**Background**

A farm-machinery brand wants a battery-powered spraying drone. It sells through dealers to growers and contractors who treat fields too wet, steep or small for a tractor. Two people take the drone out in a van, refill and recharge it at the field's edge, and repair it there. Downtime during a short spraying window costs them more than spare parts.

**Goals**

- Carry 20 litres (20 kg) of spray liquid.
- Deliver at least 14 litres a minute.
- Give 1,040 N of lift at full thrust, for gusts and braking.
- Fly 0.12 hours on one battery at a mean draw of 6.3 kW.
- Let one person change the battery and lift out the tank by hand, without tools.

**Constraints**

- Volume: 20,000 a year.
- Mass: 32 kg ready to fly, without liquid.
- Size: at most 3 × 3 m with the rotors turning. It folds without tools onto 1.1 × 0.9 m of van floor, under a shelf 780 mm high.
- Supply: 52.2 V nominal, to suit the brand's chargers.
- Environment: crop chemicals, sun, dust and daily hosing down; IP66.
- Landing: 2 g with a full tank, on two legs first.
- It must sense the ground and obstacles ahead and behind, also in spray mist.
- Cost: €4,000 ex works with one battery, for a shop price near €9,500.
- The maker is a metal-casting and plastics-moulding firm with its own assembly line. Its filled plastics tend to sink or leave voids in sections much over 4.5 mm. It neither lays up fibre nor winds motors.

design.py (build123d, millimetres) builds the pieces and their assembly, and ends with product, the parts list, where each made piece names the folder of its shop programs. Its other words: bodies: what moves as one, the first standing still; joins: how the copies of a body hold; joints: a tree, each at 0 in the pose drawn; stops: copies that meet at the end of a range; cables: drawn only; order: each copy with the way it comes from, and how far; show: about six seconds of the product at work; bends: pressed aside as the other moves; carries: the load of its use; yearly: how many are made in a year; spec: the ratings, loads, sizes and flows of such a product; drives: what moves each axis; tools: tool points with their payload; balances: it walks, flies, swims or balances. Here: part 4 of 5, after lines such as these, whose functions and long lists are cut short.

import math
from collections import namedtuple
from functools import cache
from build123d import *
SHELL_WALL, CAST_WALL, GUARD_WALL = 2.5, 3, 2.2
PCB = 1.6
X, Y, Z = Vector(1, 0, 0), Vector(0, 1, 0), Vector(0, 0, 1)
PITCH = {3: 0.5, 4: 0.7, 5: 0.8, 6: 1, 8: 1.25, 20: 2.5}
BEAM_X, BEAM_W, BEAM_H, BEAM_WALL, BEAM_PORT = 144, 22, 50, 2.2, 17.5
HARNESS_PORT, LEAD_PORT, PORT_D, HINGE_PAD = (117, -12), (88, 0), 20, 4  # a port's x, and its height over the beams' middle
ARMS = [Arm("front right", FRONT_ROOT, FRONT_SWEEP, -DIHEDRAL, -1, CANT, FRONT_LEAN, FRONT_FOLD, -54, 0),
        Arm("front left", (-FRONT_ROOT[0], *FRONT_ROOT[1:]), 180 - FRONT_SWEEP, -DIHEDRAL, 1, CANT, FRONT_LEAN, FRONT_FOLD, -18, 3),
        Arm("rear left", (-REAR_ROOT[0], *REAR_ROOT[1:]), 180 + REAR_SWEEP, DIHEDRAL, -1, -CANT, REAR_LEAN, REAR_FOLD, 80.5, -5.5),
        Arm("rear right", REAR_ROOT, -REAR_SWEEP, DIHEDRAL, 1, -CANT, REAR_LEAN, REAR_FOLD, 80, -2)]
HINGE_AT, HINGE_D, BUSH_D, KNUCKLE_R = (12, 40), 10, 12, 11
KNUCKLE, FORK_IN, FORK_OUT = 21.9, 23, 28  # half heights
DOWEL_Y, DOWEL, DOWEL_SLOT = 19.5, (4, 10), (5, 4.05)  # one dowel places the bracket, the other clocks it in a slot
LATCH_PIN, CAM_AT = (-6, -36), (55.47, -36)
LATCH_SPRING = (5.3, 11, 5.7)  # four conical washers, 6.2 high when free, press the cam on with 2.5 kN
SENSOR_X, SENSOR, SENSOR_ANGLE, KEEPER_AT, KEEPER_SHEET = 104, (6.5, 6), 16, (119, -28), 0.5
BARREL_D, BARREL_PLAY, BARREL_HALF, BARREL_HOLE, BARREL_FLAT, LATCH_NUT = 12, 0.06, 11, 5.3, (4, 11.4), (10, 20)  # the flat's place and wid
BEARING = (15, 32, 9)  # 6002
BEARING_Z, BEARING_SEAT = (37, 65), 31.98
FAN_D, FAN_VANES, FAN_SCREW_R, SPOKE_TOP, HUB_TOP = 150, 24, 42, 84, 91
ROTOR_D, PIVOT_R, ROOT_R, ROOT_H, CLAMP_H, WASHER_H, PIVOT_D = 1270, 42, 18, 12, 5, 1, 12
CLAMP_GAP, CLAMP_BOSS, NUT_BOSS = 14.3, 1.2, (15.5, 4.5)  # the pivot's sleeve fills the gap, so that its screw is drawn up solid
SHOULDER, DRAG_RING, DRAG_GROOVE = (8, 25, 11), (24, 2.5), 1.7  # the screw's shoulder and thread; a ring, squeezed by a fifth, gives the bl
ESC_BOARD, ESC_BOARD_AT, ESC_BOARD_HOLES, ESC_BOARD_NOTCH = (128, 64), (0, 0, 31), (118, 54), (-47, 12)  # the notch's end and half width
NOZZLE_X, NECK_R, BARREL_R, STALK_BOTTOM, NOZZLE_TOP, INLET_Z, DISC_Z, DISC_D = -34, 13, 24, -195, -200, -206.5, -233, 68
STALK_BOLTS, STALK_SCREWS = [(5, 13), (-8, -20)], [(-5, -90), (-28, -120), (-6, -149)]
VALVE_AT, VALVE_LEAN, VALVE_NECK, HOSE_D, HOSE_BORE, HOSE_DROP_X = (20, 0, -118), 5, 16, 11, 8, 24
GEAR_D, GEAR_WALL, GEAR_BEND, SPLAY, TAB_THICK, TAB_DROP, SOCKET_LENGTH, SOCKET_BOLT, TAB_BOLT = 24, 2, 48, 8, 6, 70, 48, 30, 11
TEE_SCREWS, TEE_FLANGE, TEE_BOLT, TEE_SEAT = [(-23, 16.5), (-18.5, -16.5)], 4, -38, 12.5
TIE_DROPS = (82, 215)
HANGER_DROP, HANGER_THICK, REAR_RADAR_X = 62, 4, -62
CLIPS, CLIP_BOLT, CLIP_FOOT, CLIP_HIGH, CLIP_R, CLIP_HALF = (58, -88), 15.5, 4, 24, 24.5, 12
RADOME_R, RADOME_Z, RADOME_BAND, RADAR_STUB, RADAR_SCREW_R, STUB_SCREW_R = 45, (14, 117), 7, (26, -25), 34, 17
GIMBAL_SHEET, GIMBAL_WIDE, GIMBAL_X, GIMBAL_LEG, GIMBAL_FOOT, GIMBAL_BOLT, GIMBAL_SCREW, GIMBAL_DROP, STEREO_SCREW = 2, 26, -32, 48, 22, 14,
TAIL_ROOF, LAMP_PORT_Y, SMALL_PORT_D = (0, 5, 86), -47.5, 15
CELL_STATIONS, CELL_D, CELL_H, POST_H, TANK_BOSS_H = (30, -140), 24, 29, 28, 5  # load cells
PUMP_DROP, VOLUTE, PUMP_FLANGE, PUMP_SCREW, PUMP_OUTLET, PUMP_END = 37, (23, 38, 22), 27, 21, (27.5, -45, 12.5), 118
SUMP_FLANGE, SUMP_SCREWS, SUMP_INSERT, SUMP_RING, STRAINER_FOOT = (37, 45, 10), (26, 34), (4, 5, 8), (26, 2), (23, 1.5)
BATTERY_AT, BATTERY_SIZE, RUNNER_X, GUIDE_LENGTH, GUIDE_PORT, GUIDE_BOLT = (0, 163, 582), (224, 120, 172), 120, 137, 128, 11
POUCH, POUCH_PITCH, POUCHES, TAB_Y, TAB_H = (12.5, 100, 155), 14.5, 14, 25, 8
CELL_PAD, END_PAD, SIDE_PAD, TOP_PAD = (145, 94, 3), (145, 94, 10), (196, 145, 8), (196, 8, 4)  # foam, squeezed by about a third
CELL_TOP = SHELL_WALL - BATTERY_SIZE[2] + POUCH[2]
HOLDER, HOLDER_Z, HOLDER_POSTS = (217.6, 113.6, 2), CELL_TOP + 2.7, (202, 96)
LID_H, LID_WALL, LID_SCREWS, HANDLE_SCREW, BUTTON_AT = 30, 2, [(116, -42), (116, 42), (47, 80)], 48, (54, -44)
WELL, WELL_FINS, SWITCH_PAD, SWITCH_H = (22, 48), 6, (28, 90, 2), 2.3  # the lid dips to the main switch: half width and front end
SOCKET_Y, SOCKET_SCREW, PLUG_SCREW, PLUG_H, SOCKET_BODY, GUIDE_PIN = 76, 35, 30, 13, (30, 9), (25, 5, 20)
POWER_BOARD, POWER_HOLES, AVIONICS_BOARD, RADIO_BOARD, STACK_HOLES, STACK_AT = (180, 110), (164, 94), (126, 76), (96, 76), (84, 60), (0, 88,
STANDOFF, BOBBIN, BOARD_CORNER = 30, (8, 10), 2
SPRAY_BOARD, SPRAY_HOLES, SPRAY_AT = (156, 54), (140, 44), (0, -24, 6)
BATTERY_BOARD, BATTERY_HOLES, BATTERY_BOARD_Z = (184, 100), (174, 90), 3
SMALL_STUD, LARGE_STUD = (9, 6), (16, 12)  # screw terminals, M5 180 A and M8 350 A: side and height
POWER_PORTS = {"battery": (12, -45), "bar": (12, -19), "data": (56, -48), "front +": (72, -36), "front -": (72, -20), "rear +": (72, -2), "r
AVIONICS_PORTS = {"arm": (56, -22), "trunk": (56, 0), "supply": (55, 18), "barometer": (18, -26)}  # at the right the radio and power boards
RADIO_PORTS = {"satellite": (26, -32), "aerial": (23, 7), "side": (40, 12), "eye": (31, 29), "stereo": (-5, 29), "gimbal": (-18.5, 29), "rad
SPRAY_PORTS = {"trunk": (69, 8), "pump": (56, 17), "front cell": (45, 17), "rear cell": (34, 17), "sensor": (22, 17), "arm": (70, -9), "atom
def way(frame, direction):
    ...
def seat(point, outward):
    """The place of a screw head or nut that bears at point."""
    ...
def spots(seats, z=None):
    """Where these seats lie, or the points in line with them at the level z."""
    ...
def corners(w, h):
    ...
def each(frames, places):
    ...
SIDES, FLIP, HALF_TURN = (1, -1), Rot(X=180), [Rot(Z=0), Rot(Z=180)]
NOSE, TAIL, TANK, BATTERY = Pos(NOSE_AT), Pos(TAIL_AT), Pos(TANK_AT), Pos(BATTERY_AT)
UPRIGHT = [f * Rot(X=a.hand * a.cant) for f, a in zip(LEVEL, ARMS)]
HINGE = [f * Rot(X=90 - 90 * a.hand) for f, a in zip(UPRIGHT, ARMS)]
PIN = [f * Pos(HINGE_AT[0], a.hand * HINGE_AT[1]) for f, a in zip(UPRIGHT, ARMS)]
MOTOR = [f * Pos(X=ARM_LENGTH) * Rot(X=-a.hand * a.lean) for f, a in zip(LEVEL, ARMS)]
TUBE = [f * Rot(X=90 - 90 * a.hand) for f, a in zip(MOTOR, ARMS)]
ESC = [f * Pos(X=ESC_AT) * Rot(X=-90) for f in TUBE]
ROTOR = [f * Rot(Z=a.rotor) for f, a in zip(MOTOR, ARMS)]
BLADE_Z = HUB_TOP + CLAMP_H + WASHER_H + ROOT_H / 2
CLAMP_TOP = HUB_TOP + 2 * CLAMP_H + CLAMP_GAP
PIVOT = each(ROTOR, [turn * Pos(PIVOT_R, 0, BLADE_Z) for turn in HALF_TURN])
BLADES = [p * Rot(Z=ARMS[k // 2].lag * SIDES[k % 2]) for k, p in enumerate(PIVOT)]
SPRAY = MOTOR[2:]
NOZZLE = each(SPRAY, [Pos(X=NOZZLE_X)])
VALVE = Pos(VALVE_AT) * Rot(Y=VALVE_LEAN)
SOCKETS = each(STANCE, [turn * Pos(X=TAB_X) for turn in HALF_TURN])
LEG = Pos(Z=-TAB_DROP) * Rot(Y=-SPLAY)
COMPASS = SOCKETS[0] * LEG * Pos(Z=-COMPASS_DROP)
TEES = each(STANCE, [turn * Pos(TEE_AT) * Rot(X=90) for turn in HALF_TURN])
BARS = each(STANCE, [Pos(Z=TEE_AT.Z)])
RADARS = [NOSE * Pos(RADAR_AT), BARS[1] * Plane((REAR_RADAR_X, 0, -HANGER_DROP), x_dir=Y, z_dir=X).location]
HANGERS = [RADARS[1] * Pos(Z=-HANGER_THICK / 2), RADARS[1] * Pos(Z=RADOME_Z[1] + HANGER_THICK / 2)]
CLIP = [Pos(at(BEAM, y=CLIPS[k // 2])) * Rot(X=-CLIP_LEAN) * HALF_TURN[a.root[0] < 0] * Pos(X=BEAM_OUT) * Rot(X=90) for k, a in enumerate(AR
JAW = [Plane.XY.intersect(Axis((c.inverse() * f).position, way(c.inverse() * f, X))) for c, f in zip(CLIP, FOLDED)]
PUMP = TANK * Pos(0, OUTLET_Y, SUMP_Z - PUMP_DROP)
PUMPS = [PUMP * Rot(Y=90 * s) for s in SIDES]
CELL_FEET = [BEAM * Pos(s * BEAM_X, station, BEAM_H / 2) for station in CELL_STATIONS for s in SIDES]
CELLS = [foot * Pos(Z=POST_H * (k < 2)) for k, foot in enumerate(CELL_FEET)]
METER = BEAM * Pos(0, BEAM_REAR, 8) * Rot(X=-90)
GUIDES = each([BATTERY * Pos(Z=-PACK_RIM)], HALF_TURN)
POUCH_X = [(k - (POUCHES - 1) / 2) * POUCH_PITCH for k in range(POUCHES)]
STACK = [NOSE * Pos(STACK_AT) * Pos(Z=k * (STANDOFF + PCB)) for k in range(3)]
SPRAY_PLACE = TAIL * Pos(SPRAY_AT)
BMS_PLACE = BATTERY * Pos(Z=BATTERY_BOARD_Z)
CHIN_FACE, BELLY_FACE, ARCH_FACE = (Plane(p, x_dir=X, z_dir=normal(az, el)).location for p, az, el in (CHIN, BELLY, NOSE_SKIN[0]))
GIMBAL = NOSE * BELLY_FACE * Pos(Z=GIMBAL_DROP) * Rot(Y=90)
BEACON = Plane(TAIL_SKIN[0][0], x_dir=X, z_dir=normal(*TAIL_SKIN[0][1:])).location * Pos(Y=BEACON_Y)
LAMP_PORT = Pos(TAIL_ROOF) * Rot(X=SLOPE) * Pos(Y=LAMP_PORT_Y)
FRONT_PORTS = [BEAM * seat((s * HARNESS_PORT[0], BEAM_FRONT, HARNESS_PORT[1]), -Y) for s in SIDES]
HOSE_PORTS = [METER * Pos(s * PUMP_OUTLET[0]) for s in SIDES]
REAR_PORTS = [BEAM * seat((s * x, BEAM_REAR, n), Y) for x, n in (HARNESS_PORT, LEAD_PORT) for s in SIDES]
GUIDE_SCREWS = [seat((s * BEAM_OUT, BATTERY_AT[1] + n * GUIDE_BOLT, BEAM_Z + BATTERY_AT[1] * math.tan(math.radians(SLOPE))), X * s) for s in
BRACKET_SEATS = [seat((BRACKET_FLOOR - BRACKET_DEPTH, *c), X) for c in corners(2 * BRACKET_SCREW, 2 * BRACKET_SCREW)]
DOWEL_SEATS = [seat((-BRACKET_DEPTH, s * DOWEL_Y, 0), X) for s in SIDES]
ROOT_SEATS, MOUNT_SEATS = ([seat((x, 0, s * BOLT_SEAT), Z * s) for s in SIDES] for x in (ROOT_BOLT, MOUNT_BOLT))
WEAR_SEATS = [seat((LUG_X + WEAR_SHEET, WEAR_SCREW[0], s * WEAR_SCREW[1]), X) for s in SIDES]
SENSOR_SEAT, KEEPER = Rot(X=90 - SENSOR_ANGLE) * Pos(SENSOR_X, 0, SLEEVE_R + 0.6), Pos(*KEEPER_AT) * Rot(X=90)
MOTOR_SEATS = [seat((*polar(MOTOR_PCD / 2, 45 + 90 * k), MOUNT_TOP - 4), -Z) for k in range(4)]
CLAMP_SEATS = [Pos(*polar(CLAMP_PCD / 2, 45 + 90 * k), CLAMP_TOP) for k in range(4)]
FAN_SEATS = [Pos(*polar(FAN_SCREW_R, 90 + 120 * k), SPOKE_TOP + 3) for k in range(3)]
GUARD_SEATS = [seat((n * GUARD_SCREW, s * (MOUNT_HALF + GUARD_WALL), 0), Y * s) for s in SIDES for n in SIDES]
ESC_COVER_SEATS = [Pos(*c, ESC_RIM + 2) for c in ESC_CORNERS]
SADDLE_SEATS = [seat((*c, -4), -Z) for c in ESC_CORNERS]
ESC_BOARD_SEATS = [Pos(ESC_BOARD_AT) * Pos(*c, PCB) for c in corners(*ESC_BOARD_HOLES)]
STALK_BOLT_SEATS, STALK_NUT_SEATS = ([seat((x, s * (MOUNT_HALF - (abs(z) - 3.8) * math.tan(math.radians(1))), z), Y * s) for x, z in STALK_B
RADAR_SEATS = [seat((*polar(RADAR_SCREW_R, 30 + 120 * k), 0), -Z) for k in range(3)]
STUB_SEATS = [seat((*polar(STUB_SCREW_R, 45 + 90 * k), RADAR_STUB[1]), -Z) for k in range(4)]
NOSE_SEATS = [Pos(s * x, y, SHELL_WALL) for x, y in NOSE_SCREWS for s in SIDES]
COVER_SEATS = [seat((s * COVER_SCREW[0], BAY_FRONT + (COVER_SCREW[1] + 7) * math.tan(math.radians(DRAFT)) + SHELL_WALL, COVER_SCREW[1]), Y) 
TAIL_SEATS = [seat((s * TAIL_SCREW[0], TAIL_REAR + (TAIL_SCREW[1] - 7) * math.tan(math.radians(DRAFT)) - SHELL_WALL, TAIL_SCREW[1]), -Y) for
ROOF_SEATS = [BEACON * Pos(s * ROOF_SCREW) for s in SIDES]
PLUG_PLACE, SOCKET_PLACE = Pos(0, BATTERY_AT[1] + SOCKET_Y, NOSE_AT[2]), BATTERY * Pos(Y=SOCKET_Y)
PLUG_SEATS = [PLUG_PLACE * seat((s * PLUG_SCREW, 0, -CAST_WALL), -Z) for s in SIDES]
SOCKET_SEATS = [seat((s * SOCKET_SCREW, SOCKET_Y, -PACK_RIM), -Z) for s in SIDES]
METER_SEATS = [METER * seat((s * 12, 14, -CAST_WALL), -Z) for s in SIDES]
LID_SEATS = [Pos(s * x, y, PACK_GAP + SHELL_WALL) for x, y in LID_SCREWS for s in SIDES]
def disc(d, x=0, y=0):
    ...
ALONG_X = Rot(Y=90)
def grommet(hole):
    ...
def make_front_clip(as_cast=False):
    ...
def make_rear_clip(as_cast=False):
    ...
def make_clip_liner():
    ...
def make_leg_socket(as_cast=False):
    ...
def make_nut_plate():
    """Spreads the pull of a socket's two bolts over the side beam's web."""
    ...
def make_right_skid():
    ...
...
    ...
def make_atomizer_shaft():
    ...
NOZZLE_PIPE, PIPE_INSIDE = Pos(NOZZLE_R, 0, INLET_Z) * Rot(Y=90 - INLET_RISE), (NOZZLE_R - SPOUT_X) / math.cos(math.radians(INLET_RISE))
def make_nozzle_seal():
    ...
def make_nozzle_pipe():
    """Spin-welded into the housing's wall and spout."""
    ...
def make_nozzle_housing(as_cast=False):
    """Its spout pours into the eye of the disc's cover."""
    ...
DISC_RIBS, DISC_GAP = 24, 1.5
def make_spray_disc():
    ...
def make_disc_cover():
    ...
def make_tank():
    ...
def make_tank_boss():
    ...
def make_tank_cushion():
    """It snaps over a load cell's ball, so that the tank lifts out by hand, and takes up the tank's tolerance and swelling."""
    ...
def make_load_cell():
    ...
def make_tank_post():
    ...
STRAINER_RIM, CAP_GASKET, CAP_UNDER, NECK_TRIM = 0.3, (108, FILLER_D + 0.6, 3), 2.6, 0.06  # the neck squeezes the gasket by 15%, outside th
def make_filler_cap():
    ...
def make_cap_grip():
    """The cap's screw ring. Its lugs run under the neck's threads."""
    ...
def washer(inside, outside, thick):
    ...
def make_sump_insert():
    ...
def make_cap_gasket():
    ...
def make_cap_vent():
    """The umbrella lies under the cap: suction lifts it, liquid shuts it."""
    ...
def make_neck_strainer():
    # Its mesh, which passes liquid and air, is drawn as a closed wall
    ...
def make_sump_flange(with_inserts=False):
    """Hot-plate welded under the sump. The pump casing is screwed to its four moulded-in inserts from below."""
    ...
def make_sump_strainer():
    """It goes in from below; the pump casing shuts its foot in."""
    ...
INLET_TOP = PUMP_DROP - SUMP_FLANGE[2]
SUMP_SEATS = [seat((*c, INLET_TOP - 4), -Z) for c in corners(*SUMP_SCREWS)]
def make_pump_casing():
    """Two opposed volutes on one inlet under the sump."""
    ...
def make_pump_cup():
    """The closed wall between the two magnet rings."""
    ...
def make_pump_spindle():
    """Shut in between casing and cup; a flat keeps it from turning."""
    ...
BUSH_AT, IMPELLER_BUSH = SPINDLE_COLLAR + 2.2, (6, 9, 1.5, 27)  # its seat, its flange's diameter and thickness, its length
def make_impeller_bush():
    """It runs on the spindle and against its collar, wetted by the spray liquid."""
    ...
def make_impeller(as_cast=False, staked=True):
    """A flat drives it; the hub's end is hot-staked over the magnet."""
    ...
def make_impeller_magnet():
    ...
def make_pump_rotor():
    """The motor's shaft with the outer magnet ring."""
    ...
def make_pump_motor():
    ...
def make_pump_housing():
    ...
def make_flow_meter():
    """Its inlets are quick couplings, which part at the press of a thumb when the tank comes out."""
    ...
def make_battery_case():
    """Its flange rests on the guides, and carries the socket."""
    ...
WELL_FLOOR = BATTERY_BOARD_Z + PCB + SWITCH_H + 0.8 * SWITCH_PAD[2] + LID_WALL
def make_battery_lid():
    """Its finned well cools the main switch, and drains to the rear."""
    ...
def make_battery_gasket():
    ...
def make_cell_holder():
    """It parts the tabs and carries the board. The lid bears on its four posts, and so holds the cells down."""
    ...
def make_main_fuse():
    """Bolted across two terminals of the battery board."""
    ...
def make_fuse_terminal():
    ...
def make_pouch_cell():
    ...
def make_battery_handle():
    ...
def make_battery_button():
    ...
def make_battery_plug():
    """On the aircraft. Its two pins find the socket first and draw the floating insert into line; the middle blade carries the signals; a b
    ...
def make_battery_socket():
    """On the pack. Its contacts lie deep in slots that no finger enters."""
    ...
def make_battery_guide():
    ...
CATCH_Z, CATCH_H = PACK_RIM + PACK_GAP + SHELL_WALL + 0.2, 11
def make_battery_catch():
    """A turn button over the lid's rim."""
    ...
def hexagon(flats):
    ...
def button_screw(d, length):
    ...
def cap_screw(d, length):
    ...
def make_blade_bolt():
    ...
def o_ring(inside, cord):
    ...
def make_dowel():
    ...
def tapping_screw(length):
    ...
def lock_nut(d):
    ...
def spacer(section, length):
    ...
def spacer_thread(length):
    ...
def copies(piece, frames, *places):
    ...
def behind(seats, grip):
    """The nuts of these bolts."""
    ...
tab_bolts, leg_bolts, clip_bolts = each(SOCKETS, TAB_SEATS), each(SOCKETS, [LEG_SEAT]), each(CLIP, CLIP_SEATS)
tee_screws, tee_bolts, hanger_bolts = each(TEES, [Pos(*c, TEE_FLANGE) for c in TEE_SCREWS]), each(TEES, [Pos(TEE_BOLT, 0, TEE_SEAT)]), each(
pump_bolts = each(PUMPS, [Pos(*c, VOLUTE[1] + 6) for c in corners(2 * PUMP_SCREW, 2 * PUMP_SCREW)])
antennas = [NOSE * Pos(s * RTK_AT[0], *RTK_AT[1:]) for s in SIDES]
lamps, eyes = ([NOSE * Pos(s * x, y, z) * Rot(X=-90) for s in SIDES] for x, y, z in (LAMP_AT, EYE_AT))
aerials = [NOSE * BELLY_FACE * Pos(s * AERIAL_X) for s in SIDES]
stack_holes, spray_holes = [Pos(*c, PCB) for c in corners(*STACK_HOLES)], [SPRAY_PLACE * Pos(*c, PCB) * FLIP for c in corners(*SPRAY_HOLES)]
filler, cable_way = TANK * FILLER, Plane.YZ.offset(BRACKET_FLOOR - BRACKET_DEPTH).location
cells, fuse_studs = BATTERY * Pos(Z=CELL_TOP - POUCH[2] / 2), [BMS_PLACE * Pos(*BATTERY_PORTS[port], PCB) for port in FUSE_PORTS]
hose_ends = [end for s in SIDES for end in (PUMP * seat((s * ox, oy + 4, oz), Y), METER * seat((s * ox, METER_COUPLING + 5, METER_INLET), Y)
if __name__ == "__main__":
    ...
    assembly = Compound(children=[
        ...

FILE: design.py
        *copies(grommet(PORT_D), FRONT_PORTS + REAR_PORTS),  # Port grommet
        TAIL * LAMP_PORT * grommet(SMALL_PORT_D),  # Lamp grommet-1
        *copies(grommet(SMALL_PORT_D), HOSE_PORTS),  # Hose grommet
        *copies(make_front_clip(), CLIP[:2]),  # Front clip
        *copies(make_rear_clip(), CLIP[2:]),  # Rear clip
        *copies(make_clip_liner(), [c * Pos(j) for c, j in zip(CLIP, JAW)]),  # Clip liner
        *copies(button_screw(5, 35), clip_bolts),  # Clip bolt
        *copies(lock_nut(5), behind(clip_bolts, CLIP_FOOT + BEAM_W)),  # Clip nut

        *copies(make_leg_socket(), SOCKETS),  # Leg socket
        Pos() * make_right_skid(),  # Right skid-1
        Pos() * make_left_skid(),  # Left skid-1
        *copies(button_screw(6, 35), tab_bolts),  # Socket bolt
        *copies(make_nut_plate(), SOCKETS, Plane((-TAB_THICK / 2 - BEAM_W, 0, 0), x_dir=Y, z_dir=-X).location),  # Nut plate
        *copies(button_screw(5, 40), leg_bolts),  # Leg bolt
        *copies(lock_nut(5), behind(leg_bolts, GEAR_D + 9)),  # Leg nut
        COMPASS * make_compass(),  # Compass-1
        *copies(leg_tie(3), [SOCKETS[0] * LEG * Pos(Z=-z) for z in TIE_DROPS]),  # Compass tie
        SOCKETS[3] * LEG * Pos(Z=-TIE_DROPS[0]) * leg_tie(5),  # Radar tie-1
        BARS[0] * make_front_crossbar(),  # Front crossbar-1
        BARS[1] * make_rear_crossbar(),  # Rear crossbar-1
        *copies(make_tee_clamp_a(), TEES),  # Tee clamp A
        *copies(make_tee_clamp_b(), TEES),  # Tee clamp B
        *copies(button_screw(3, 12), tee_screws),  # Tee screw
        *copies(lock_nut(3), behind(tee_screws, 2 * TEE_FLANGE)),  # Tee nut
        *copies(button_screw(4, 35), tee_bolts + hanger_bolts),  # Crossbar bolt
        *copies(lock_nut(4), behind(tee_bolts, 2 * TEE_SEAT) + behind(hanger_bolts, -2 * HANGER_SEAT.position.X)),  # Crossbar nut

        HANGERS[0] * make_ring_hanger(),  # Ring hanger-1
        HANGERS[1] * make_strap_hanger(),  # Strap hanger-1
        RADARS[0] * make_radar_base(),  # Front radar base-1
        RADARS[1] * make_radar_base(),  # Rear radar base-1
        *copies(make_radar_module(), RADARS),  # Radar module
        RADARS[0] * make_front_radome(),  # Front radome-1
        RADARS[1] * make_rear_radome(),  # Rear radome-1
        *copies(button_screw(3, 12), [RADARS[0] * Pos(Z=-SHELL_WALL), RADARS[1] * Pos(Z=-HANGER_THICK)], *RADAR_SEATS),  # Radar screw
        *copies(button_screw(3, 8), RADARS, *STUB_SEATS),  # Stub screw
        HANGERS[1] * Pos(Z=HANGER_THICK / 2) * button_screw(4, 12),  # Strap screw-1

        NOSE * make_nose_shell(),  # Nose shell-1
        NOSE * ARCH_FACE * Pos(Z=-SHELL_WALL - 1.5) * make_nose_bulkhead(),  # Nose bulkhead-1
        *copies(button_screw(3, 6), [NOSE], *NOSE_SEATS),  # Nose screw
        *copies(make_satellite_antenna(), antennas),  # Satellite antenna
        *copies(lock_nut(8), behind(antennas, SHELL_WALL)),  # Antenna nut
        NOSE * make_front_cover(),  # Front cover-1
        *copies(make_headlamp(), lamps),  # Headlamp
        *copies(make_vision_camera(), eyes),  # Vision camera
        *copies(make_radio_antenna(), aerials),  # Radio antenna
        *copies(lock_nut(6), behind(lamps + eyes + aerials, SHELL_WALL)),  # Fitting nut
        NOSE * CHIN_FACE * make_stereo_bar(),  # Stereo bar-1
        NOSE * BELLY_FACE * make_camera_bracket(),  # Camera bracket-1
        GIMBAL * make_gimbal_motor(),  # Gimbal motor-1
        GIMBAL * make_pilot_camera(),  # Pilot camera-1
        *copies(button_screw(3, 8), behind([NOSE * CHIN_FACE * Pos(s * STEREO_SCREW) for s in SIDES], SHELL_WALL)),  # Stereo screw
        *copies(button_screw(3, 8), [GIMBAL * Pos(0, s * GIMBAL_SCREW, GIMBAL_X) * FLIP for s in SIDES]),  # Gimbal screw
        *copies(button_screw(3, 10), [NOSE * BELLY_FACE * Pos(s * GIMBAL_BOLT, 0, GIMBAL_SHEET) for s in SIDES]),  # Camera bolt
        *copies(lock_nut(3), behind([NOSE * BELLY_FACE * Pos(s * GIMBAL_BOLT) for s in SIDES], SHELL_WALL)),  # Camera nut
        TAIL * make_rear_shell(),  # Rear shell-1
        TAIL * BEACON * make_status_lamp(),  # Status lamp-1
        *copies(button_screw(4, 10), each([NOSE], COVER_SEATS) + each([TAIL], TAIL_SEATS)),  # Cover screw
        *copies(button_screw(3, 8), [TAIL], *ROOF_SEATS),  # Roof screw

        STACK[0] * make_power_board(),  # Power board-1
        STACK[1] * make_avionics_board(),  # Avionics board-1
        STACK[2] * make_radio_board(),  # Radio board-1
        SPRAY_PLACE * make_spray_board(),  # Spray board-1
        STACK[0] * potting(POWER_BOARD, POWER_PORTS, ("data", "avionics"), POWER_HOLES, STACK_HOLES),  # Power potting-1
        STACK[1] * potting(AVIONICS_BOARD, AVIONICS_PORTS, ("barometer",), STACK_HOLES),  # Avionics potting-1
        STACK[2] * potting(RADIO_BOARD, RADIO_PORTS, ("stereo", "gimbal", "radar"), STACK_HOLES),  # Radio potting-1
        SPRAY_PLACE * potting(SPRAY_BOARD, SPRAY_PORTS, ("lamp",), SPRAY_HOLES),  # Spray potting-1
        *copies(spacer(hexagon(5.5), STANDOFF - BOBBIN[1]), STACK[:1], *stack_holes),  # Short standoff
        *copies(spacer(disc(BOBBIN[0]), BOBBIN[1]), [STACK[0] * Pos(Z=STANDOFF - BOBBIN[1])], *stack_holes),  # Damper
        *copies(spacer(hexagon(5.5), STANDOFF), each(STACK[1:2], stack_holes) + each(spray_holes, [Pos(Z=-STANDOFF)])),  # Standoff
        *copies(button_screw(3, 6), [STACK[0] * Pos(*c, PCB) for c in corners(*POWER_HOLES)] + each(STACK[2:], stack_holes) + each(spray_holes, [Pos(Z=PCB)])),  # Board screw

        *copies(make_hinge_bracket(), HINGE),  # Hinge bracket
        *copies(make_dowel(), HINGE, *each(DOWEL_SEATS, [Pos(Z=-DOWEL[1] / 2)])),  # Bracket dowel
        *copies(cap_screw(5, 12), HINGE, *BRACKET_SEATS),  # Bracket screw
        *copies(make_hinge_grommet(), HINGE, cable_way),  # Hinge grommet
        *copies(make_cable_tie(), HINGE, cable_way * Pos(Z=2.5)),  # Cable tie
        *copies(make_arm_root(), HINGE),  # Arm root
        *copies(make_mouth_liner(), HINGE, ALONG_X),  # Mouth liner
        *copies(make_latch_sensor(), HINGE, SENSOR_SEAT),  # Latch sensor
        *copies(make_wear_plate(), HINGE),  # Wear plate
        *copies(make_latch_keeper(), HINGE, KEEPER),  # Latch keeper
        *copies(button_screw(3, 6), HINGE, *WEAR_SEATS, KEEPER * Pos(Z=KEEPER_SHEET)),  # Root screw
        *copies(make_hinge_bush(), PIN, Pos(Z=KNUCKLE), FLIP * Pos(Z=KNUCKLE)),  # Hinge bush
        *copies(make_hinge_pin(), PIN, Pos(Z=FORK_OUT)),  # Hinge pin
        *copies(washer(8.4, 16, 1.6), behind(PIN, FORK_OUT)),  # Hinge washer
        *copies(lock_nut(8), behind(PIN, FORK_OUT + 1.6)),  # Hinge nut
        *copies(make_latch_nut(), HINGE, Pos(*LATCH_PIN)),  # Latch nut
        *copies(washer(*LATCH_SPRING), HINGE, Pos(*CAM_AT) * seat((BARREL_FLAT[0], 0, 0), X)),  # Latch spring
        *copies(cap_screw(5, 80), HINGE, Pos(*CAM_AT) * seat((BARREL_FLAT[0] + LATCH_SPRING[2], 0, 0), X)),  # Latch bolt
        *copies(make_latch_barrel(), HINGE, Pos(*CAM_AT)),  # Latch barrel
        *copies(make_latch_lever(), HINGE, Pos(*CAM_AT)),  # Latch lever
        TUBE[0] * arm_tube(ARMS[0]),  # Front right tube-1
        TUBE[1] * arm_tube(ARMS[1]),  # Front left tube-1
        *copies(arm_tube(ARMS[2]), TUBE[2:]),  # Rear tube
        *copies(button_screw(5, 8), each(UPRIGHT, ROOT_SEATS) + each(MOTOR, MOUNT_SEATS)),  # Tube screw

        *copies(make_motor_mount(), MOTOR),  # Motor mount
        *copies(make_stator_base(), MOTOR),  # Stator base
        *copies(cap_screw(5, 12), MOTOR, *MOTOR_SEATS),  # Motor screw
        *copies(make_stator(), MOTOR),  # Stator
        *copies(make_winding(), MOTOR),  # Winding
        *copies(washer(20.6, *BEARING[1:]), MOTOR, *[Pos(Z=z) for z in BEARING_Z]),  # Bearing outer
        *copies(washer(BEARING[0], 20.4, BEARING[2]), ROTOR, *[Pos(Z=z) for z in BEARING_Z]),  # Bearing inner
        *copies(washer(BEARING[0] + 0.1, 19, BEARING_Z[1] - BEARING_Z[0] - BEARING[2]), ROTOR, Pos(Z=BEARING_Z[0] + BEARING[2])),  # Bearing spacer
        *copies(make_motor_shaft(), ROTOR),  # Motor shaft
        *copies(washer(6.4, 18, 1.6), behind(ROTOR, -BEARING_Z[0])),  # Retainer washer
        *copies(button_screw(6, 12), behind(ROTOR, 1.6 - BEARING_Z[0])),  # Retainer screw
        *copies(make_rotor_hub(), ROTOR),  # Rotor hub
        *copies(make_bell_ring(), ROTOR),  # Bell ring
        *copies(make_magnet_ring(), ROTOR),  # Magnet ring
        *copies(make_fan_cover(), ROTOR),  # Fan cover
        *copies(button_screw(3, 8), ROTOR, *FAN_SEATS),  # Fan screw
        *copies(make_lower_clamp(), ROTOR, Pos(Z=HUB_TOP)),  # Lower clamp
        *copies(make_upper_clamp(), ROTOR, Pos(Z=CLAMP_TOP - CLAMP_H)),  # Upper clamp
        *copies(button_screw(5, 35), ROTOR, *CLAMP_SEATS),  # Clamp screw
        *copies(make_blade_ccw(), BLADES[0:2] + BLADES[4:6]),  # Blade CCW
        *copies(make_blade_cw(), BLADES[2:4] + BLADES[6:8]),  # Blade CW
        *copies(make_spar_ccw(), BLADES[0:2] + BLADES[4:6]),  # Spar CCW
        *copies(make_spar_cw(), BLADES[2:4] + BLADES[6:8]),  # Spar CW
        *copies(washer(PIVOT_D + 0.2, 2 * ROOT_R - 2, WASHER_H), PIVOT, Pos(Z=-ROOT_H / 2 - WASHER_H), Pos(Z=ROOT_H / 2)),  # Blade washer
        *copies(washer(SHOULDER[0] + 0.05, PIVOT_D, CLAMP_GAP), PIVOT, Pos(Z=-ROOT_H / 2 - WASHER_H)),  # Blade sleeve
        *copies(o_ring(*DRAG_RING), PIVOT, Pos(Z=(CLAMP_GAP + DRAG_GROOVE) / 2)),  # Drag ring
        *copies(make_blade_bolt(), PIVOT, Pos(Z=CLAMP_TOP + CLAMP_BOSS - BLADE_Z)),  # Blade bolt
        *copies(lock_nut(6), behind(PIVOT, BLADE_Z - HUB_TOP)),  # Blade nut
        *copies(make_guard_left(), MOTOR),  # Guard left
        *copies(make_guard_right(), MOTOR),  # Guard right
        *copies(button_screw(3, 6), MOTOR, *GUARD_SEATS),  # Guard screw

        *copies(make_controller_case(), ESC),  # Controller case
        *copies(make_controller_saddle(), ESC),  # Controller saddle
        *copies(button_screw(3, 10), ESC, *SADDLE_SEATS),  # Saddle screw
        *copies(slab(*THERMAL_PAD), ESC, Pos(ESC_BOARD_AT) * Pos(THERMAL_PAD_X)),  # Thermal pad
        *copies(make_controller_board(), ESC, Pos(ESC_BOARD_AT)),  # Controller board
        *copies(make_inlet_seal(), ESC),  # Inlet seal
        *copies(make_controller_gasket(), ESC),  # Controller gasket
        *copies(make_controller_cover(), ESC),  # Controller cover
        *copies(button_screw(3, 8), ESC, *ESC_BOARD_SEATS, *ESC_COVER_SEATS),  # Controller screw

        *copies(make_stalk_left(), SPRAY),  # Stalk left
        *copies(make_stalk_right(), SPRAY),  # Stalk right
        *copies(tapping_screw(13), SPRAY, *[seat((x, GUARD_WALL, z), Y) for x, z in STALK_SCREWS]),  # Stalk screw
        *copies(cap_screw(4, 80), SPRAY, *STALK_BOLT_SEATS),  # Stalk bolt
        *copies(lock_nut(4), SPRAY, *STALK_NUT_SEATS),  # Stalk nut
        *copies(make_spray_valve(), SPRAY, VALVE),  # Spray valve
        *copies(make_feed_hose(), SPRAY),  # Feed hose
        *copies(make_hose_clip(), SPRAY, VALVE * Pos(Z=-26), Pos(NOZZLE_X) * NOZZLE_PIPE * Pos(Z=6.5)),  # Hose clip
        *copies(make_hose_clip(), hose_ends + each(SPRAY, [VALVE * Pos(Z=22)])),  # Line clip
        *copies(make_atomizer_motor(), NOZZLE),  # Atomizer motor
        *copies(make_atomizer_shaft(), NOZZLE),  # Atomizer shaft
        *copies(make_nozzle_seal(), NOZZLE, Pos(Z=NOZZLE_TOP)),  # Nozzle seal
        *copies(make_nozzle_housing(), NOZZLE),  # Nozzle housing
        *copies(make_nozzle_pipe(), NOZZLE),  # Nozzle pipe
        *copies(button_screw(3, 8), NOZZLE, *[Pos(0, s * 9.5, NOZZLE_TOP - 2.5) * FLIP for s in SIDES]),  # Nozzle screw
        *copies(make_spray_disc(), NOZZLE, Pos(Z=DISC_Z)),  # Spray disc
        *copies(make_disc_cover(), NOZZLE, Pos(Z=DISC_Z + 2 + DISC_GAP)),  # Disc cover
        *copies(button_screw(3, 8), behind(NOZZLE, -DISC_Z)),  # Disc screw

        TANK * make_tank(),  # Tank-1
        *copies(make_tank_boss(), CELLS, Pos(Z=CELL_H)),  # Tank boss
        *copies(make_tank_cushion(), CELLS, Pos(Z=CELL_H)),  # Tank cushion
        *copies(make_load_cell(), CELLS),  # Load cell
        *copies(make_tank_post(), CELL_FEET[:2]),  # Tank post
        *copies(cap_screw(5, 90), behind(CELL_FEET[:2], BEAM_H)),  # Front tank screw
        *copies(cap_screw(5, 60), behind(CELL_FEET[2:], BEAM_H)),  # Rear tank screw
        filler * Pos(Z=NECK_TRIM) * make_neck_strainer(),  # Neck strainer-1
        filler * make_filler_cap(),  # Filler cap-1
        filler * make_cap_grip(),  # Cap grip-1
        filler * Pos(Z=CAP_UNDER - CAP_GASKET[2]) * make_cap_gasket(),  # Cap gasket-1
        filler * Pos(Z=CAP_UNDER) * make_cap_vent(),  # Cap vent-1
        PUMP * make_pump_casing(),  # Pump casing-1
        PUMP * Pos(Z=INLET_TOP) * make_sump_flange(),  # Sump flange-1
        *copies(make_sump_insert(), [PUMP * Pos(*c, INLET_TOP) * FLIP for c in corners(*SUMP_SCREWS)]),  # Sump insert
        PUMP * Pos(Z=INLET_TOP + 0.375 * SUMP_RING[1]) * o_ring(*SUMP_RING),  # Sump seal-1
        *copies(cap_screw(4, 10), [PUMP], *SUMP_SEATS),  # Sump screw
        PUMP * Pos(Z=INLET_TOP) * make_sump_strainer(),  # Sump strainer-1
        *copies(o_ring(44, 2), PUMPS, Pos(Z=VOLUTE[1] - 0.78)),  # Pump seal
        *copies(make_pump_cup(), PUMPS),  # Pump cup
        *copies(make_pump_spindle(), PUMPS),  # Pump spindle
        *copies(make_impeller(), PUMPS),  # Impeller
        *copies(make_impeller_bush(), PUMPS, Pos(Z=BUSH_AT)),  # Impeller bush
        *copies(make_impeller_magnet(), PUMPS),  # Impeller magnet
        *copies(make_pump_rotor(), PUMPS),  # Pump rotor
        *copies(make_pump_motor(), PUMPS),  # Pump motor
        *copies(make_pump_housing(), PUMPS),  # Pump housing
        *copies(button_screw(3, 8), PUMPS, *[Pos(0, s * 12.5, PUMP_END) for s in SIDES]),  # Pump motor screw
        *copies(cap_screw(3, 14), pump_bolts),  # Pump bolt
        *copies(lock_nut(3), behind(pump_bolts, 9.8)),  # Pump nut
        METER * make_flow_meter(),  # Flow meter-1
        *copies(button_screw(4, 10), METER_SEATS),  # Meter screw

        *copies(make_battery_guide(), GUIDES),  # Battery guide
        *copies(button_screw(5, 30), GUIDE_SCREWS),  # Guide screw
        *copies(make_battery_catch(), GUIDES, Pos(GUIDE_PORT)),  # Battery catch
        *copies(washer(4, 9, 1), GUIDES, Pos(GUIDE_PORT, 0, CATCH_H)),  # Catch washer
        *copies(button_screw(4, 20), GUIDES, Pos(GUIDE_PORT, 0, CATCH_H + 0.8)),  # Catch screw
        PLUG_PLACE * make_battery_plug(),  # Battery plug-1
        *copies(button_screw(4, 10), PLUG_SEATS),  # Plug screw
        BATTERY * make_battery_case(),  # Battery case-1
        *copies(make_pouch_cell(), [BATTERY * Pos(x, 0, CELL_TOP - POUCH[2]) for x in POUCH_X]),  # Pouch cell
        *copies(slab(*CELL_PAD), [cells * Pos(x + (POUCH_PITCH + CELL_PAD[2]) / 2) * ALONG_X for x in POUCH_X[:-1]]),  # Cell pad
        *copies(slab(*END_PAD), each([cells], HALF_TURN), Pos(POUCH_X[0] - POUCH[0] / 2) * ALONG_X),  # End pad
        *copies(slab(*SIDE_PAD), each([cells], HALF_TURN), Pos(Y=POUCH[1] / 2) * Rot(X=90)),  # Side pad
        *copies(slab(*TOP_PAD), [BATTERY * Pos(0, s * 44, HOLDER_Z) for s in SIDES]),  # Top pad
        BATTERY * make_cell_holder(),  # Cell holder-1
        BMS_PLACE * make_battery_board(),  # Battery board-1
        *copies(make_fuse_terminal(), fuse_studs),  # Fuse terminal
        fuse_studs[0] * Pos(Z=LARGE_STUD[1]) * make_main_fuse(),  # Main fuse-1
        *copies(button_screw(8, 12), fuse_studs, Pos(Z=LARGE_STUD[1] + 2)),  # Fuse screw
        SOCKET_PLACE * make_battery_socket(),  # Battery socket-1
        *copies(button_screw(4, 10), [BATTERY], *SOCKET_SEATS),  # Socket screw
        BATTERY * make_battery_gasket(),  # Battery gasket-1
        BATTERY * make_battery_lid(),  # Battery lid-1
        BATTERY * Pos(Z=WELL_FLOOR - LID_WALL) * slab(*SWITCH_PAD),  # Switch pad-1
        BATTERY * Pos(Z=LID_H) * make_battery_handle(),  # Battery handle-1
        BATTERY * Pos(*BUTTON_AT, LID_H) * make_battery_button(),  # Battery button-1
        BATTERY * Pos(*BUTTON_AT, LID_H - LID_WALL) * FLIP * lock_nut(8),  # Button nut-1
        *copies(button_screw(4, 10), [BATTERY * Pos(s * HANDLE_SCREW, 0, LID_H - LID_WALL) * FLIP for s in SIDES]),  # Handle screw
        *copies(tapping_screw(13), [BMS_PLACE * Pos(*c, PCB) for c in corners(*BATTERY_HOLES)] + each([BATTERY], LID_SEATS)),  # Battery screw
    ])


# ---------------------------------------------------------------- product

def named(piece, *numbers):
    return [f"{piece}-{n}" for n in numbers]


def of(k, count, *pieces):
    """The copies that belong to unit k, where each unit has count of each piece."""
    return [f"{piece}-{k * count + n + 1}" for piece in pieces for n in range(count)]


def made(material, finish, *pieces, **more):
    return {p: {"folder": p.lower().replace(" ", "_"), "material": material, "finish": finish, **more} for p in pieces}


def bought(name, finish, grams, *threads, **more):
    return {"bought": name, "finish": finish, "grams": grams, **({"threads": list(threads)} if threads else {}), **more}


def thread(d, start, along, length, male=False, pitch=None):
    return {"male": male, "d": d, "pitch": pitch or PITCH[d], "from": Vector(start), "to": Vector(start) + along * length}


def put(names, frame=None, direction=Z, travel=50):
    names = [names] if isinstance(names, str) else names
    return {"put": names} if frame is None else {"put": names, "from": way(frame, direction), "travel": travel}


def group(name, steps, frame, direction, travel):
    return [{"group": name, "steps": steps}, put("@" + name, frame, direction, travel)]


def joint(name, on, frame, axis=Z, kind="hinge", **more):
    return {"name": name, "type": kind, "on": on, "moves": name, "at": frame.position, "axis": way(frame, axis), **more}


CAST, NYLON, SHELL, PROFILE = "aluminium A380", "PA6-GF30", "PC-ABS V0", "aluminium 6061-T6"
BLACK, BLACK_PAINT, GREY, PALE = "#1d1e21 plastic", "#1b1c1f paint", "#7d8491 plastic", "#c6c7cc paint"
CARBON = "carbon fibre tube 42 x 38 x 522, cut and drilled"
MOTOR_SET = "frameless outrunner motor 100 x 28, 36N42P, 59 rpm/V, 52 V 4600 W peak"
SPIN_MOTOR = "sealed brushless motor 35 x 35 with Hall sensors and speed controller built in, 52 V (36 to 60), 60 W"
PUMP_MOTOR = "sealed brushless motor 36 x 41 with Hall sensors, speed controller, socket and magnetic coupling, 52 V (36 to 60), 55 W"
GIMBAL_UNIT = "USB pilot camera, H.264, on a tilt gimbal motor with encoder and driver, 12 V 4 W"

LOCKED = {  # screws in tapped holes
    "ISO7380 M3x6": ["Board screw", "Guard screw", "Root screw"], "ISO7380 M3x10": ["Saddle screw"],
    "ISO7380 M3x8": ["Gimbal screw", "Fan screw", "Controller screw", "Nozzle screw", "Disc screw", "Pump motor screw", "Stub screw"],
    "ISO7380 M4x10": ["Meter screw", "Handle screw", "Plug screw"], "ISO7380 M4x20": ["Catch screw"],
    "ISO7380 M5x8": ["Tube screw"], "ISO7380 M5x30": ["Guide screw"], "ISO7380 M5x35": ["Clamp screw"], "ISO7380 M6x12": ["Retainer screw"], "ISO7380 M6x35": ["Socket bolt"], "ISO7380 M8x12": ["Fuse screw"],
    "ISO4762 M4x10": ["Sump screw"], "ISO4762 M5x12": ["Bracket screw", "Motor screw"], "ISO4762 M5x16": ["Middle screw"], "ISO4762 M5x60": ["Rear tank screw"], "ISO4762 M5x80": ["Latch bolt"],
    "ISO4762 M5x90": ["Front tank screw"], "ISO4762 M6x20": ["Beam screw"]}
PATCHED = {  # they pass through ASA or PC-ABS, which bear no adhesive, and hold by friction alone
    "ISO7380 M3x6": ["Nose screw"], "ISO7380 M3x8": ["Stereo screw", "Roof screw"], "ISO7380 M3x12": ["Radar screw"],
    "ISO7380 M4x10": ["Cover screw", "Socket screw"], "ISO7380 M4x12": ["Strap screw"]}
FASTENERS = {
    **{f"{screw} with nylon patch": some for screw, some in PATCHED.items()},
    **{f"{screw} with thread lock patch": some for screw, some in LOCKED.items()},
    "ISO7380 M3x10": ["Camera bolt"], "ISO7380 M3x12": ["Tee screw"], "ISO7380 M4x35": ["Crossbar bolt"], "ISO7380 M5x35": ["Clip bolt"], "ISO7380 M5x40": ["Leg bolt"],
    "ISO4762 M3x14": ["Pump bolt"], "ISO4762 M4x80": ["Stalk bolt"],
    "ISO10511 M3": ["Tee nut", "Camera nut", "Pump nut"], "ISO10511 M4": ["Crossbar nut", "Stalk nut"], "ISO7040 M5": ["Clip nut", "Leg nut"],
    "ISO7040 M6": ["Fitting nut", "Blade nut"], "ISO7040 M8": ["Antenna nut", "Hinge nut", "Button nut"],
    "TAPPING 2.9x13": ["Stalk screw", "Battery screw"]}

pieces = {
    **made(CAST, BLACK_PAINT, "Front frame", "Rear frame", "Leg socket", "Hinge bracket", "Arm root", "Motor mount", "Stator base", "Controller case", "Battery lid"),
    **made(CAST, "#7d8491 paint", "Front radar base", folder="radar_base"), **made(CAST, BLACK_PAINT, "Rear radar base", folder="radar_base"),
    **made(CAST, PALE, "Rotor hub", "Lower clamp", "Upper clamp"),
    **made(PROFILE, BLACK_PAINT, "Right beam", "Left beam", "Middle beam", "Right skid", "Left skid", "Front crossbar", "Rear crossbar", "Nut plate", "Tank post", "Battery guide"),
    **made(NYLON, BLACK, "Front clip", "Rear clip", "Tee clamp A", "Tee clamp B", "Ring hanger", "Strap hanger", "Guard left", "Guard right", "Controller cover",
           "Controller saddle", "Stalk left", "Stalk right", "Pump housing", "Battery catch"),
    **made(NYLON, "#a9a6ad plastic", "Blade CCW", "Blade CW", "Spar CCW", "Spar CW"),
    **made(NYLON, "#c6c7cc plastic", "Fan cover"),
    **made("ASA", GREY, "Nose shell", "Front cover", "Rear shell", "Front radome", "Rear radome"),
    **made(SHELL, "#2c2e33 plastic", "Battery case", "Cell holder"), **made("foam", "black rubber", "Battery gasket"),  # closed-cell EPDM
    **made("PC", BLACK, "Nose bulkhead"),
    **made("PP-GF30", BLACK, "Nozzle housing", "Pump casing", "Pump cup"), **made("PP-GF30", BLACK, "Impeller", set=True),
    **made("PP-GF30", "#4a4b52 plastic", "Spray disc", "Disc cover"),
    **made("HDPE", "#e9e9f0 plastic", "Tank", "Sump flange"),
    **made("PP", "#8d8890 plastic", "Filler cap"),
    **made("PP", BLACK, "Cap grip"),
    **made("rubber EPDM", "black rubber", "Cap gasket", "Controller gasket", "Hinge grommet", "Mouth liner"),
    **made("rubber EPDM", "#9a9ca0 rubber", "Clip liner"),
    **made("silicone", "#f0642a rubber", "Nozzle seal"),
    **made("FR4", "#1f6b3a plastic", "Power board", "Avionics board", "Radio board", "Spray board", "Controller board", "Battery board"),
    **made("mild steel S235", PALE, "Bell ring"),
    **made("stainless steel 420", "stainless steel", "Motor shaft"), **made("stainless steel 420", "blackened steel", "Latch lever"),
    **made("phosphor bronze", "bronze", "Latch barrel", "Wear plate"),
    **made("stainless steel 304", "stainless steel", "Hinge pin"),
    **{piece: {"bought": f"{name} in stainless steel"} for name, some in FASTENERS.items() for piece in some},
    "Hinge washer": {"bought": "ISO7089 M8"}, "Bracket dowel": {"bought": "ISO2338 4x10"},  # stainless
    "Pump seal": {"bought": "ORING 44x2"}, "Sump seal": {"bought": "ORING 26x2"}, "Drag ring": {"bought": "ORING 24x2.5"},  # FKM
    "Sump insert": {"bought": "INSERT M4x8"},
    "Bearing outer": {"bought": "BEARING 6002"}, "Bearing inner": {"bought": "BEARING 6002"},  # sealed on both sides
    **{piece: bought(CARBON, "#33343b plastic", 205, material="carbon fibre") for piece in ("Front right tube", "Front left tube", "Rear tube")},  # laminated to order
    "Stator": bought(MOTOR_SET, "steel", 560), "Winding": bought(MOTOR_SET, "copper", 310), "Magnet ring": bought(MOTOR_SET, "nickel", 195),
    "Bearing spacer": bought("spacer sleeve 19 x 15.1 x 19", "aluminium", 5, material=PROFILE),  # the retainer screw clamps through it, not through the balls
    "Retainer washer": bought("large washer ISO 7093 6.4 x 18 x 1.6", "stainless steel", 3, material="stainless steel 304"),
    "Port grommet": bought("EPDM grommet, 16 bore, for a hole of 20 in a wall of 3", "black rubber", 1, material="rubber EPDM"),
    **dict.fromkeys(("Lamp grommet", "Hose grommet"), bought("EPDM grommet, 11 bore, for a hole of 15 in a wall of 3", "black rubber", 0.7, material="rubber EPDM")),
    **dict.fromkeys(("Cable tie", "Compass tie", "Radar tie"), bought("cable tie 3.6 x 140", BLACK, 0.5, material="PA6", flexible=True)),
    "Inlet seal": bought("EPDM sealing insert 20 for four leads", "black rubber", 3, material="rubber EPDM"),
    "Catch washer": bought("EPDM friction washer 4 x 9 x 1", "black rubber", 0.1, material="rubber EPDM"),
    "Blade washer": bought("PTFE thrust washer 12.2 x 34 x 1", "white plastic", 2, material="PTFE"),
    "Blade sleeve": bought("spacer sleeve 12 x 8.05 x 14.3", "stainless steel", 7, material="stainless steel 304"),
    "Blade bolt": bought("shoulder screw ISO 7379 8 x 25, M6, class 12.9, zinc flake", "zinc steel", 17, thread(6, (0, 0, -SHOULDER[1]), -Z, SHOULDER[2], True), material="alloy steel 42CrMo4"),
    "Latch spring": bought("disc spring stack, 4 x DIN 6796 M5 stainless in series, free height 6.2", "stainless steel", 3, material="stainless steel 304"),
    "Latch keeper": bought("stainless spring clip 16 x 8", "blackened steel", 2, material="spring steel", flexible=True),
    "Hinge bush": bought("flanged polymer plain bearing 10 x 12 x 12", "#55565a plastic", 1, material="acetal (POM)"),
    "Latch nut": bought("barrel nut M5, 10 x 20", "stainless steel", 11, thread(5, X * -LATCH_NUT[0] / 2, X, LATCH_NUT[0]), material="stainless steel 304"),
    "Latch sensor": bought("inductive proximity sensor 6.5 x 6, 12 V, range 1.5, IP67", "#d8a020 plastic", 2),
    "Thermal pad": bought("self-adhesive thermal pad 76 x 44 x 3, 5 W/mK", "#8fa3c0 rubber", 26, material="silicone"),
    **{piece: bought(name, finish, grams, thread(3, (0, 0, 0), -Z, 6, True), thread(3, (0, 0, length), -Z, spacer_thread(length))) for piece, name, finish, grams, length in (
        ("Standoff", "hexagon spacer M3 x 30, male-female", "brass", 6, STANDOFF), ("Short standoff", "hexagon spacer M3 x 20, male-female", "brass", 4, STANDOFF - BOBBIN[1]),
        ("Damper", "vibration mount 8 x 10, M3 male-female, 40 Shore A", BLACK, 2, BOBBIN[1]))},
    **{f"{board} potting": bought("two-part potting silicone, 1 W/mK", "#3a3d42 rubber", grams, material="silicone")
       for board, grams in (("Power", 130), ("Avionics", 62), ("Radio", 46), ("Spray", 52))},
    "Compass": bought("potted CAN compass module 12 V, with a saddle for 24 tube", BLACK, 14),
    "Radar module": bought("phased-array radar module 24 GHz, 12 V 12 W", "#2f6b3c plastic", 260,
                           *[thread(3, p, Z, 8) for p in spots(RADAR_SEATS, 3) + spots(STUB_SEATS, RADAR_STUB[1] + SHELL_WALL)], thread(4, (0, 0, RADOME_Z[1] - 2), -Z, 9)),
    "Satellite antenna": bought("GNSS RTK helix antenna, M8 stud", GREY, 30, thread(8, (0, 0, 0), -Z, 13, True)),
    "Radio antenna": bought("dipole antenna 2.4 and 5.8 GHz, M6 stud", BLACK, 12, thread(6, (0, 0, 0), -Z, 10, True)),
    "Headlamp": bought("twin LED lamp 12 V 6 W, its socket in an M6 stud", "chrome", 30, thread(6, (0, 0, 0), -Z, 11, True)),
    "Vision camera": bought("sealed USB camera module 5 V, its socket in an M6 stud", BLACK, 10, thread(6, (0, 0, 0), -Z, 11, True)),
    "Stereo bar": bought("USB stereo camera module 5 V 2 W, with a socket", BLACK, 90, *[thread(3, (s * STEREO_SCREW, 0, 0), Z, 7) for s in SIDES]),
    "Gimbal motor": bought(GIMBAL_UNIT, BLACK, 30, *[thread(3, (0, s * GIMBAL_SCREW, GIMBAL_X + GIMBAL_SHEET), Z, 7) for s in SIDES]), "Pilot camera": bought(GIMBAL_UNIT, BLACK, 45),
    **made("aluminium 5052-H32", BLACK_PAINT, "Camera bracket"),
    "Status lamp": bought("self-adhesive LED status lamp 12 V 1 W", "#2a2030 plastic", 4),
    "Spray valve": bought("solenoid valve, normally closed, 12 V 4 W, 8 mm barbs", BLACK, 70),
    "Nozzle pipe": bought("PP hose barb 8 with a plain stem 7 x 21", BLACK, 1, material="PP"),
    "Feed hose": bought("silicone hose 11 x 8", "#c5d8f0 rubber", 5, material="silicone", tube=HOSE_D),
    **dict.fromkeys(("Hose clip", "Line clip"), bought("spring hose clip 11", "stainless steel", 1, material="stainless steel 304")),
    "Atomizer motor": bought(SPIN_MOTOR, BLACK_PAINT, 140, *[thread(3, (0, s * 9.5, NOZZLE_TOP), Z, 7) for s in SIDES]),
    "Atomizer shaft": bought(SPIN_MOTOR, "stainless steel", 9, thread(3, (0, 0, DISC_Z + 2), Z, 7)),
    "Pump motor": bought(PUMP_MOTOR, BLACK_PAINT, 160, *[thread(3, (0, s * 12.5, PUMP_END - GUARD_WALL), -Z, 7) for s in SIDES]), "Pump rotor": bought(PUMP_MOTOR, "steel", 110),
    "Impeller magnet": bought(PUMP_MOTOR, BLACK, 28),  # the coupling's inner ring
    "Pump spindle": bought("ceramic pump spindle 4 x 40 with thrust collar and flat", "white plastic", 2, material="ceramic"),
    "Flow meter": bought("two-channel electromagnetic flow meter with empty-tank detector and quick couplings, 12 V", BLACK, 215, *[thread(4, (s * 12, 14, 0), Z, 8) for s in SIDES]),
    "Load cell": bought("column load cell 30 kg with an 8 mm ball stud, IP67", BLACK_PAINT, 35, thread(5, (0, 0, 0), Z, 14)),
    "Tank cushion": bought("EPDM socket grommet for an 8 mm ball stud", "black rubber", 3, material="rubber EPDM"),
    "Impeller bush": bought("flanged carbon plain bearing 4 x 6 x 27", BLACK, 1, material="carbon"),
    "Tank boss": bought("HDPE spin-weld cup, 14 bore", "white plastic", 3, material="HDPE"),
    "Neck strainer": bought("filler basket strainer 102 x 70 with a rim of 117, stainless mesh", "stainless steel", 45, material="stainless steel 304"),
    "Sump strainer": bought("slotted suction strainer 20 x 44 with a flange", BLACK, 4, material="PP"),
    "Cap vent": bought("silicone umbrella vent valve 20", "#d0d0d4 rubber", 1, material="silicone"),
    "Battery button": bought("sealed push button with a ring lamp, M8 bush", "stainless steel", 4, thread(8, (0, 0, 0), -Z, 12, True)),
    "Pouch cell": bought("rechargeable lithium pouch cell 3.73 V 15.5 Ah", "aluminium", 415),
    "Battery handle": bought("bow handle 96, M4", BLACK, 25, *[thread(4, (s * HANDLE_SCREW, 0, 0), Z, 9) for s in SIDES]),
    "Battery plug": bought("floating blade battery plug 80 V 400 A, four signal contacts", BLACK, 85, *[thread(4, (s * PLUG_SCREW, 0, 0), Z, 9) for s in SIDES]),
    "Battery socket": bought("sealed blade battery socket 80 V 400 A, four signal contacts", BLACK, 90, *[thread(4, (s * SOCKET_SCREW, 0, 0), Z, 9) for s in SIDES]),
    "Main fuse": bought("bolt-down fuse 400 A 70 V, M8", BLACK, 25),
    "Fuse terminal": bought("board post M8 with two blades, 400 A", "tin", 22, thread(8, (0, 0, LARGE_STUD[1]), -Z, LARGE_STUD[1] - 1), material="brass C360"),
    "Switch pad": bought("self-adhesive thermal pad 28 x 90 x 2, 5 W/mK", "#8fa3c0 rubber", 13, material="silicone"),
    **{f"{place} pad": bought("self-adhesive foam pad {} x {} x {}".format(*size), "#55565a rubber", round(math.prod(size) * 8e-5, 1), material="foam")
       for place, size in (("Cell", CELL_PAD), ("End", END_PAD), ("Side", SIDE_PAD), ("Top", TOP_PAD))},
}

WORLD = Pos()
TUBES = ["Front right tube-1", "Front left tube-1", "Rear tube-1", "Rear tube-2"]
FRAMES = ["Front frame-1", "Rear frame-1"]
CLIP_NAMES = named("Front clip", 1, 2) + named("Rear clip", 1, 2)
BLADE_FOLD, BLADE_SWING, LEVER_OPEN, LEVER_SWING, BOLT_OPEN = 92, 111, 82, (110, 120), 18.5
bodies, joins, joints, stops, drives, bends, folded = {"frame": []}, [], [], [], [], [], [{}, {}, {}, {}]  # the stages of folding

for k, arm in enumerate(ARMS):
    limb, rotor, bolt, lever = (f"{arm.name} {part}" for part in ("arm", "rotor", "latch bolt", "latch lever"))
    n = k + 1
    bodies[limb] = [TUBES[k], *of(k, 1, "Arm root", "Motor mount", "Stator base", "Stator", "Winding", "Guard left", "Guard right", "Controller case", "Controller saddle",
                                  "Thermal pad", "Controller board", "Inlet seal", "Controller gasket", "Controller cover", "Mouth liner", "Latch sensor", "Wear plate", "Latch keeper"),
                    *of(k, 2, "Hinge bush", "Tube screw", "Bearing outer"), *of(k + 4, 2, "Tube screw"), *of(k, 3, "Root screw"),
                    *of(k, 4, "Motor screw", "Guard screw", "Saddle screw"), *of(k, 8, "Controller screw")]
    bodies[rotor] = [*of(k, 1, "Motor shaft", "Bearing spacer", "Retainer washer", "Retainer screw", "Rotor hub", "Bell ring", "Magnet ring", "Fan cover", "Lower clamp", "Upper clamp"),
                     *of(k, 2, "Bearing inner", "Blade sleeve", "Drag ring", "Blade bolt", "Blade nut"), *of(k, 3, "Fan screw"), *of(k, 4, "Clamp screw", "Blade washer")]
    bodies[bolt], bodies[lever] = of(k, 1, "Latch nut", "Latch bolt", "Latch spring", "Latch barrel"), of(k, 1, "Latch lever")
    joins += [[TUBES[k], f"Arm root-{n}", "glue"], [TUBES[k], f"Motor mount-{n}", "glue"], [f"Stator-{n}", f"Stator base-{n}", "glue"],
              [f"Magnet ring-{n}", f"Bell ring-{n}", "glue"], [f"Bell ring-{n}", f"Rotor hub-{n}", "glue"], [f"Motor shaft-{n}", f"Rotor hub-{n}", "press"],
              [f"Latch sensor-{n}", f"Arm root-{n}", "glue"], [f"Mouth liner-{n}", f"Arm root-{n}", "glue"], [f"Clip liner-{n}", CLIP_NAMES[k], "glue"],
              *[[c, FRAMES[k > 1], "press"] for c in of(k, 2, "Bracket dowel")],
              [f"Hinge grommet-{n}", FRAMES[k > 1], "snap"], [f"Cable tie-{n}", f"Hinge grommet-{n}", "tie"], [f"Inlet seal-{n}", f"Controller case-{n}", "press"],
              [f"Controller saddle-{n}", TUBES[k], "clamp"], [f"Thermal pad-{n}", f"Controller case-{n}", "glue"], *[[c, f"Arm root-{n}", "press"] for c in of(k, 2, "Hinge bush")],
              *[[c, f"Stator base-{n}", "press"] for c in of(k, 2, "Bearing outer")], *[[c, f"Motor shaft-{n}", "press"] for c in of(k, 2, "Bearing inner")]]  # the inner rings' j5 seat is drawn at its nominal size
    # The latch holds the arm open; folded, its clip holds it and the latch hangs loose
    stowed = {rotor: 90 - arm.rotor, **{f"{arm.name} blade {b + 1}": s * (BLADE_FOLD - arm.lag) for b, s in enumerate(SIDES)}}
    joints += [joint(limb, "frame", HINGE[k] * Pos(*HINGE_AT), range=[0, arm.fold], after={lever: LEVER_OPEN, bolt: BOLT_OPEN, **stowed}, holds_by=[f"Latch lever-{n}", f"Wear plate-{n}"]),
               joint(rotor, limb, ROTOR[k]),
               joint(bolt, "frame", HINGE[k] * Pos(*LATCH_PIN), -Z, range=[0, BOLT_OPEN], after={lever: LEVER_OPEN}, holds_by=[f"Latch lever-{n}", f"Wear plate-{n}"]),
               joint(lever, bolt, HINGE[k] * Pos(*CAM_AT), -Z, range=[0, LEVER_SWING[k > 1]], holds_by=[f"Latch keeper-{n}", f"Latch lever-{n}"])]
    for b, s in enumerate(SIDES):
        name, copy = f"{arm.name} blade {b + 1}", f"Blade {'CW' if arm.hand > 0 else 'CCW'}-{k // 2 * 2 + b + 1}"
        bodies[name] = [copy, copy.replace("Blade", "Spar")]
        joins.append([*bodies[name], "overmould"])
        joints.append(joint(name, rotor, PIVOT[2 * k + b], range=[-BLADE_SWING - s * arm.lag, BLADE_SWING - s * arm.lag], holds_by=[f"Blade washer-{4 * k + 2 * b + 2}", copy]))
    stops += [{"joint": limb, "at": 0, "between": [f"Arm root-{n}", f"Hinge bracket-{n}"]}, {"joint": lever, "at": 0, "between": [f"Latch lever-{n}", f"Arm root-{n}"]}]
    bends.append([f"Latch keeper-{n}", f"Latch lever-{n}"])
    drives.append({"joint": rotor, "by": [f"Stator-{n}", f"Magnet ring-{n}"], "rated": 9, "peak": 19, "speed": 18480})  # 3080 rpm unloaded, 0.16 N m/A
    folded[0].update({**stowed, lever: LEVER_OPEN})
    folded[1][bolt], folded[2 if k > 1 else 3][limb] = BOLT_OPEN, arm.fold

for k, (side, other) in enumerate((("left", "right"), ("right", "left"))):
    n, spinner, pump, catch = k + 1, f"{side} disc", f"{other} pump", f"{other} catch"
    bodies[f"rear {side} arm"] += [*of(k, 1, "Stalk left", "Stalk right", "Spray valve", "Feed hose", "Atomizer motor", "Nozzle seal", "Nozzle housing", "Nozzle pipe"),
                                   *of(k, 2, "Stalk bolt", "Stalk nut", "Hose clip", "Nozzle screw"), *of(k, 3, "Stalk screw"), f"Line clip-{6 + n}"]
    bodies[spinner] = of(k, 1, "Atomizer shaft", "Spray disc", "Disc cover", "Disc screw")
    bodies[pump], bodies[catch] = of(k, 1, "Pump rotor", "Impeller magnet", "Impeller", "Impeller bush"), of(k, 1, "Battery catch")  # only the magnets' pull joins rotor and impeller
    joins += [[f"Disc cover-{n}", f"Spray disc-{n}", "weld"], [f"Feed hose-{n}", f"Spray valve-{n}", "press"], [f"Feed hose-{n}", f"Nozzle pipe-{n}", "press"],
              [f"Nozzle pipe-{n}", f"Nozzle housing-{n}", "weld"], *[[c, f"Feed hose-{n}", "clamp"] for c in of(k, 2, "Hose clip")],
              [f"Impeller-{n}", f"Impeller magnet-{n}", "stake"], [f"Impeller bush-{n}", f"Impeller-{n}", "press"]]
    joints += [joint(spinner, f"rear {side} arm", NOZZLE[k]), joint(pump, "frame", PUMPS[k]),
               joint(catch, "frame", GUIDES[k] * Pos(GUIDE_PORT), holds_by=[f"Catch washer-{n}", f"Battery catch-{n}"])]
    drives += [{"joint": spinner, "by": of(k, 1, "Atomizer motor", "Atomizer shaft"), "rated": 0.047, "peak": 0.1, "speed": 72000},
               {"joint": pump, "by": of(k, 1, "Pump motor", "Pump rotor"), "rated": 0.055, "peak": 0.1, "speed": 48000}]  # 8 L/min at 1.2 bar
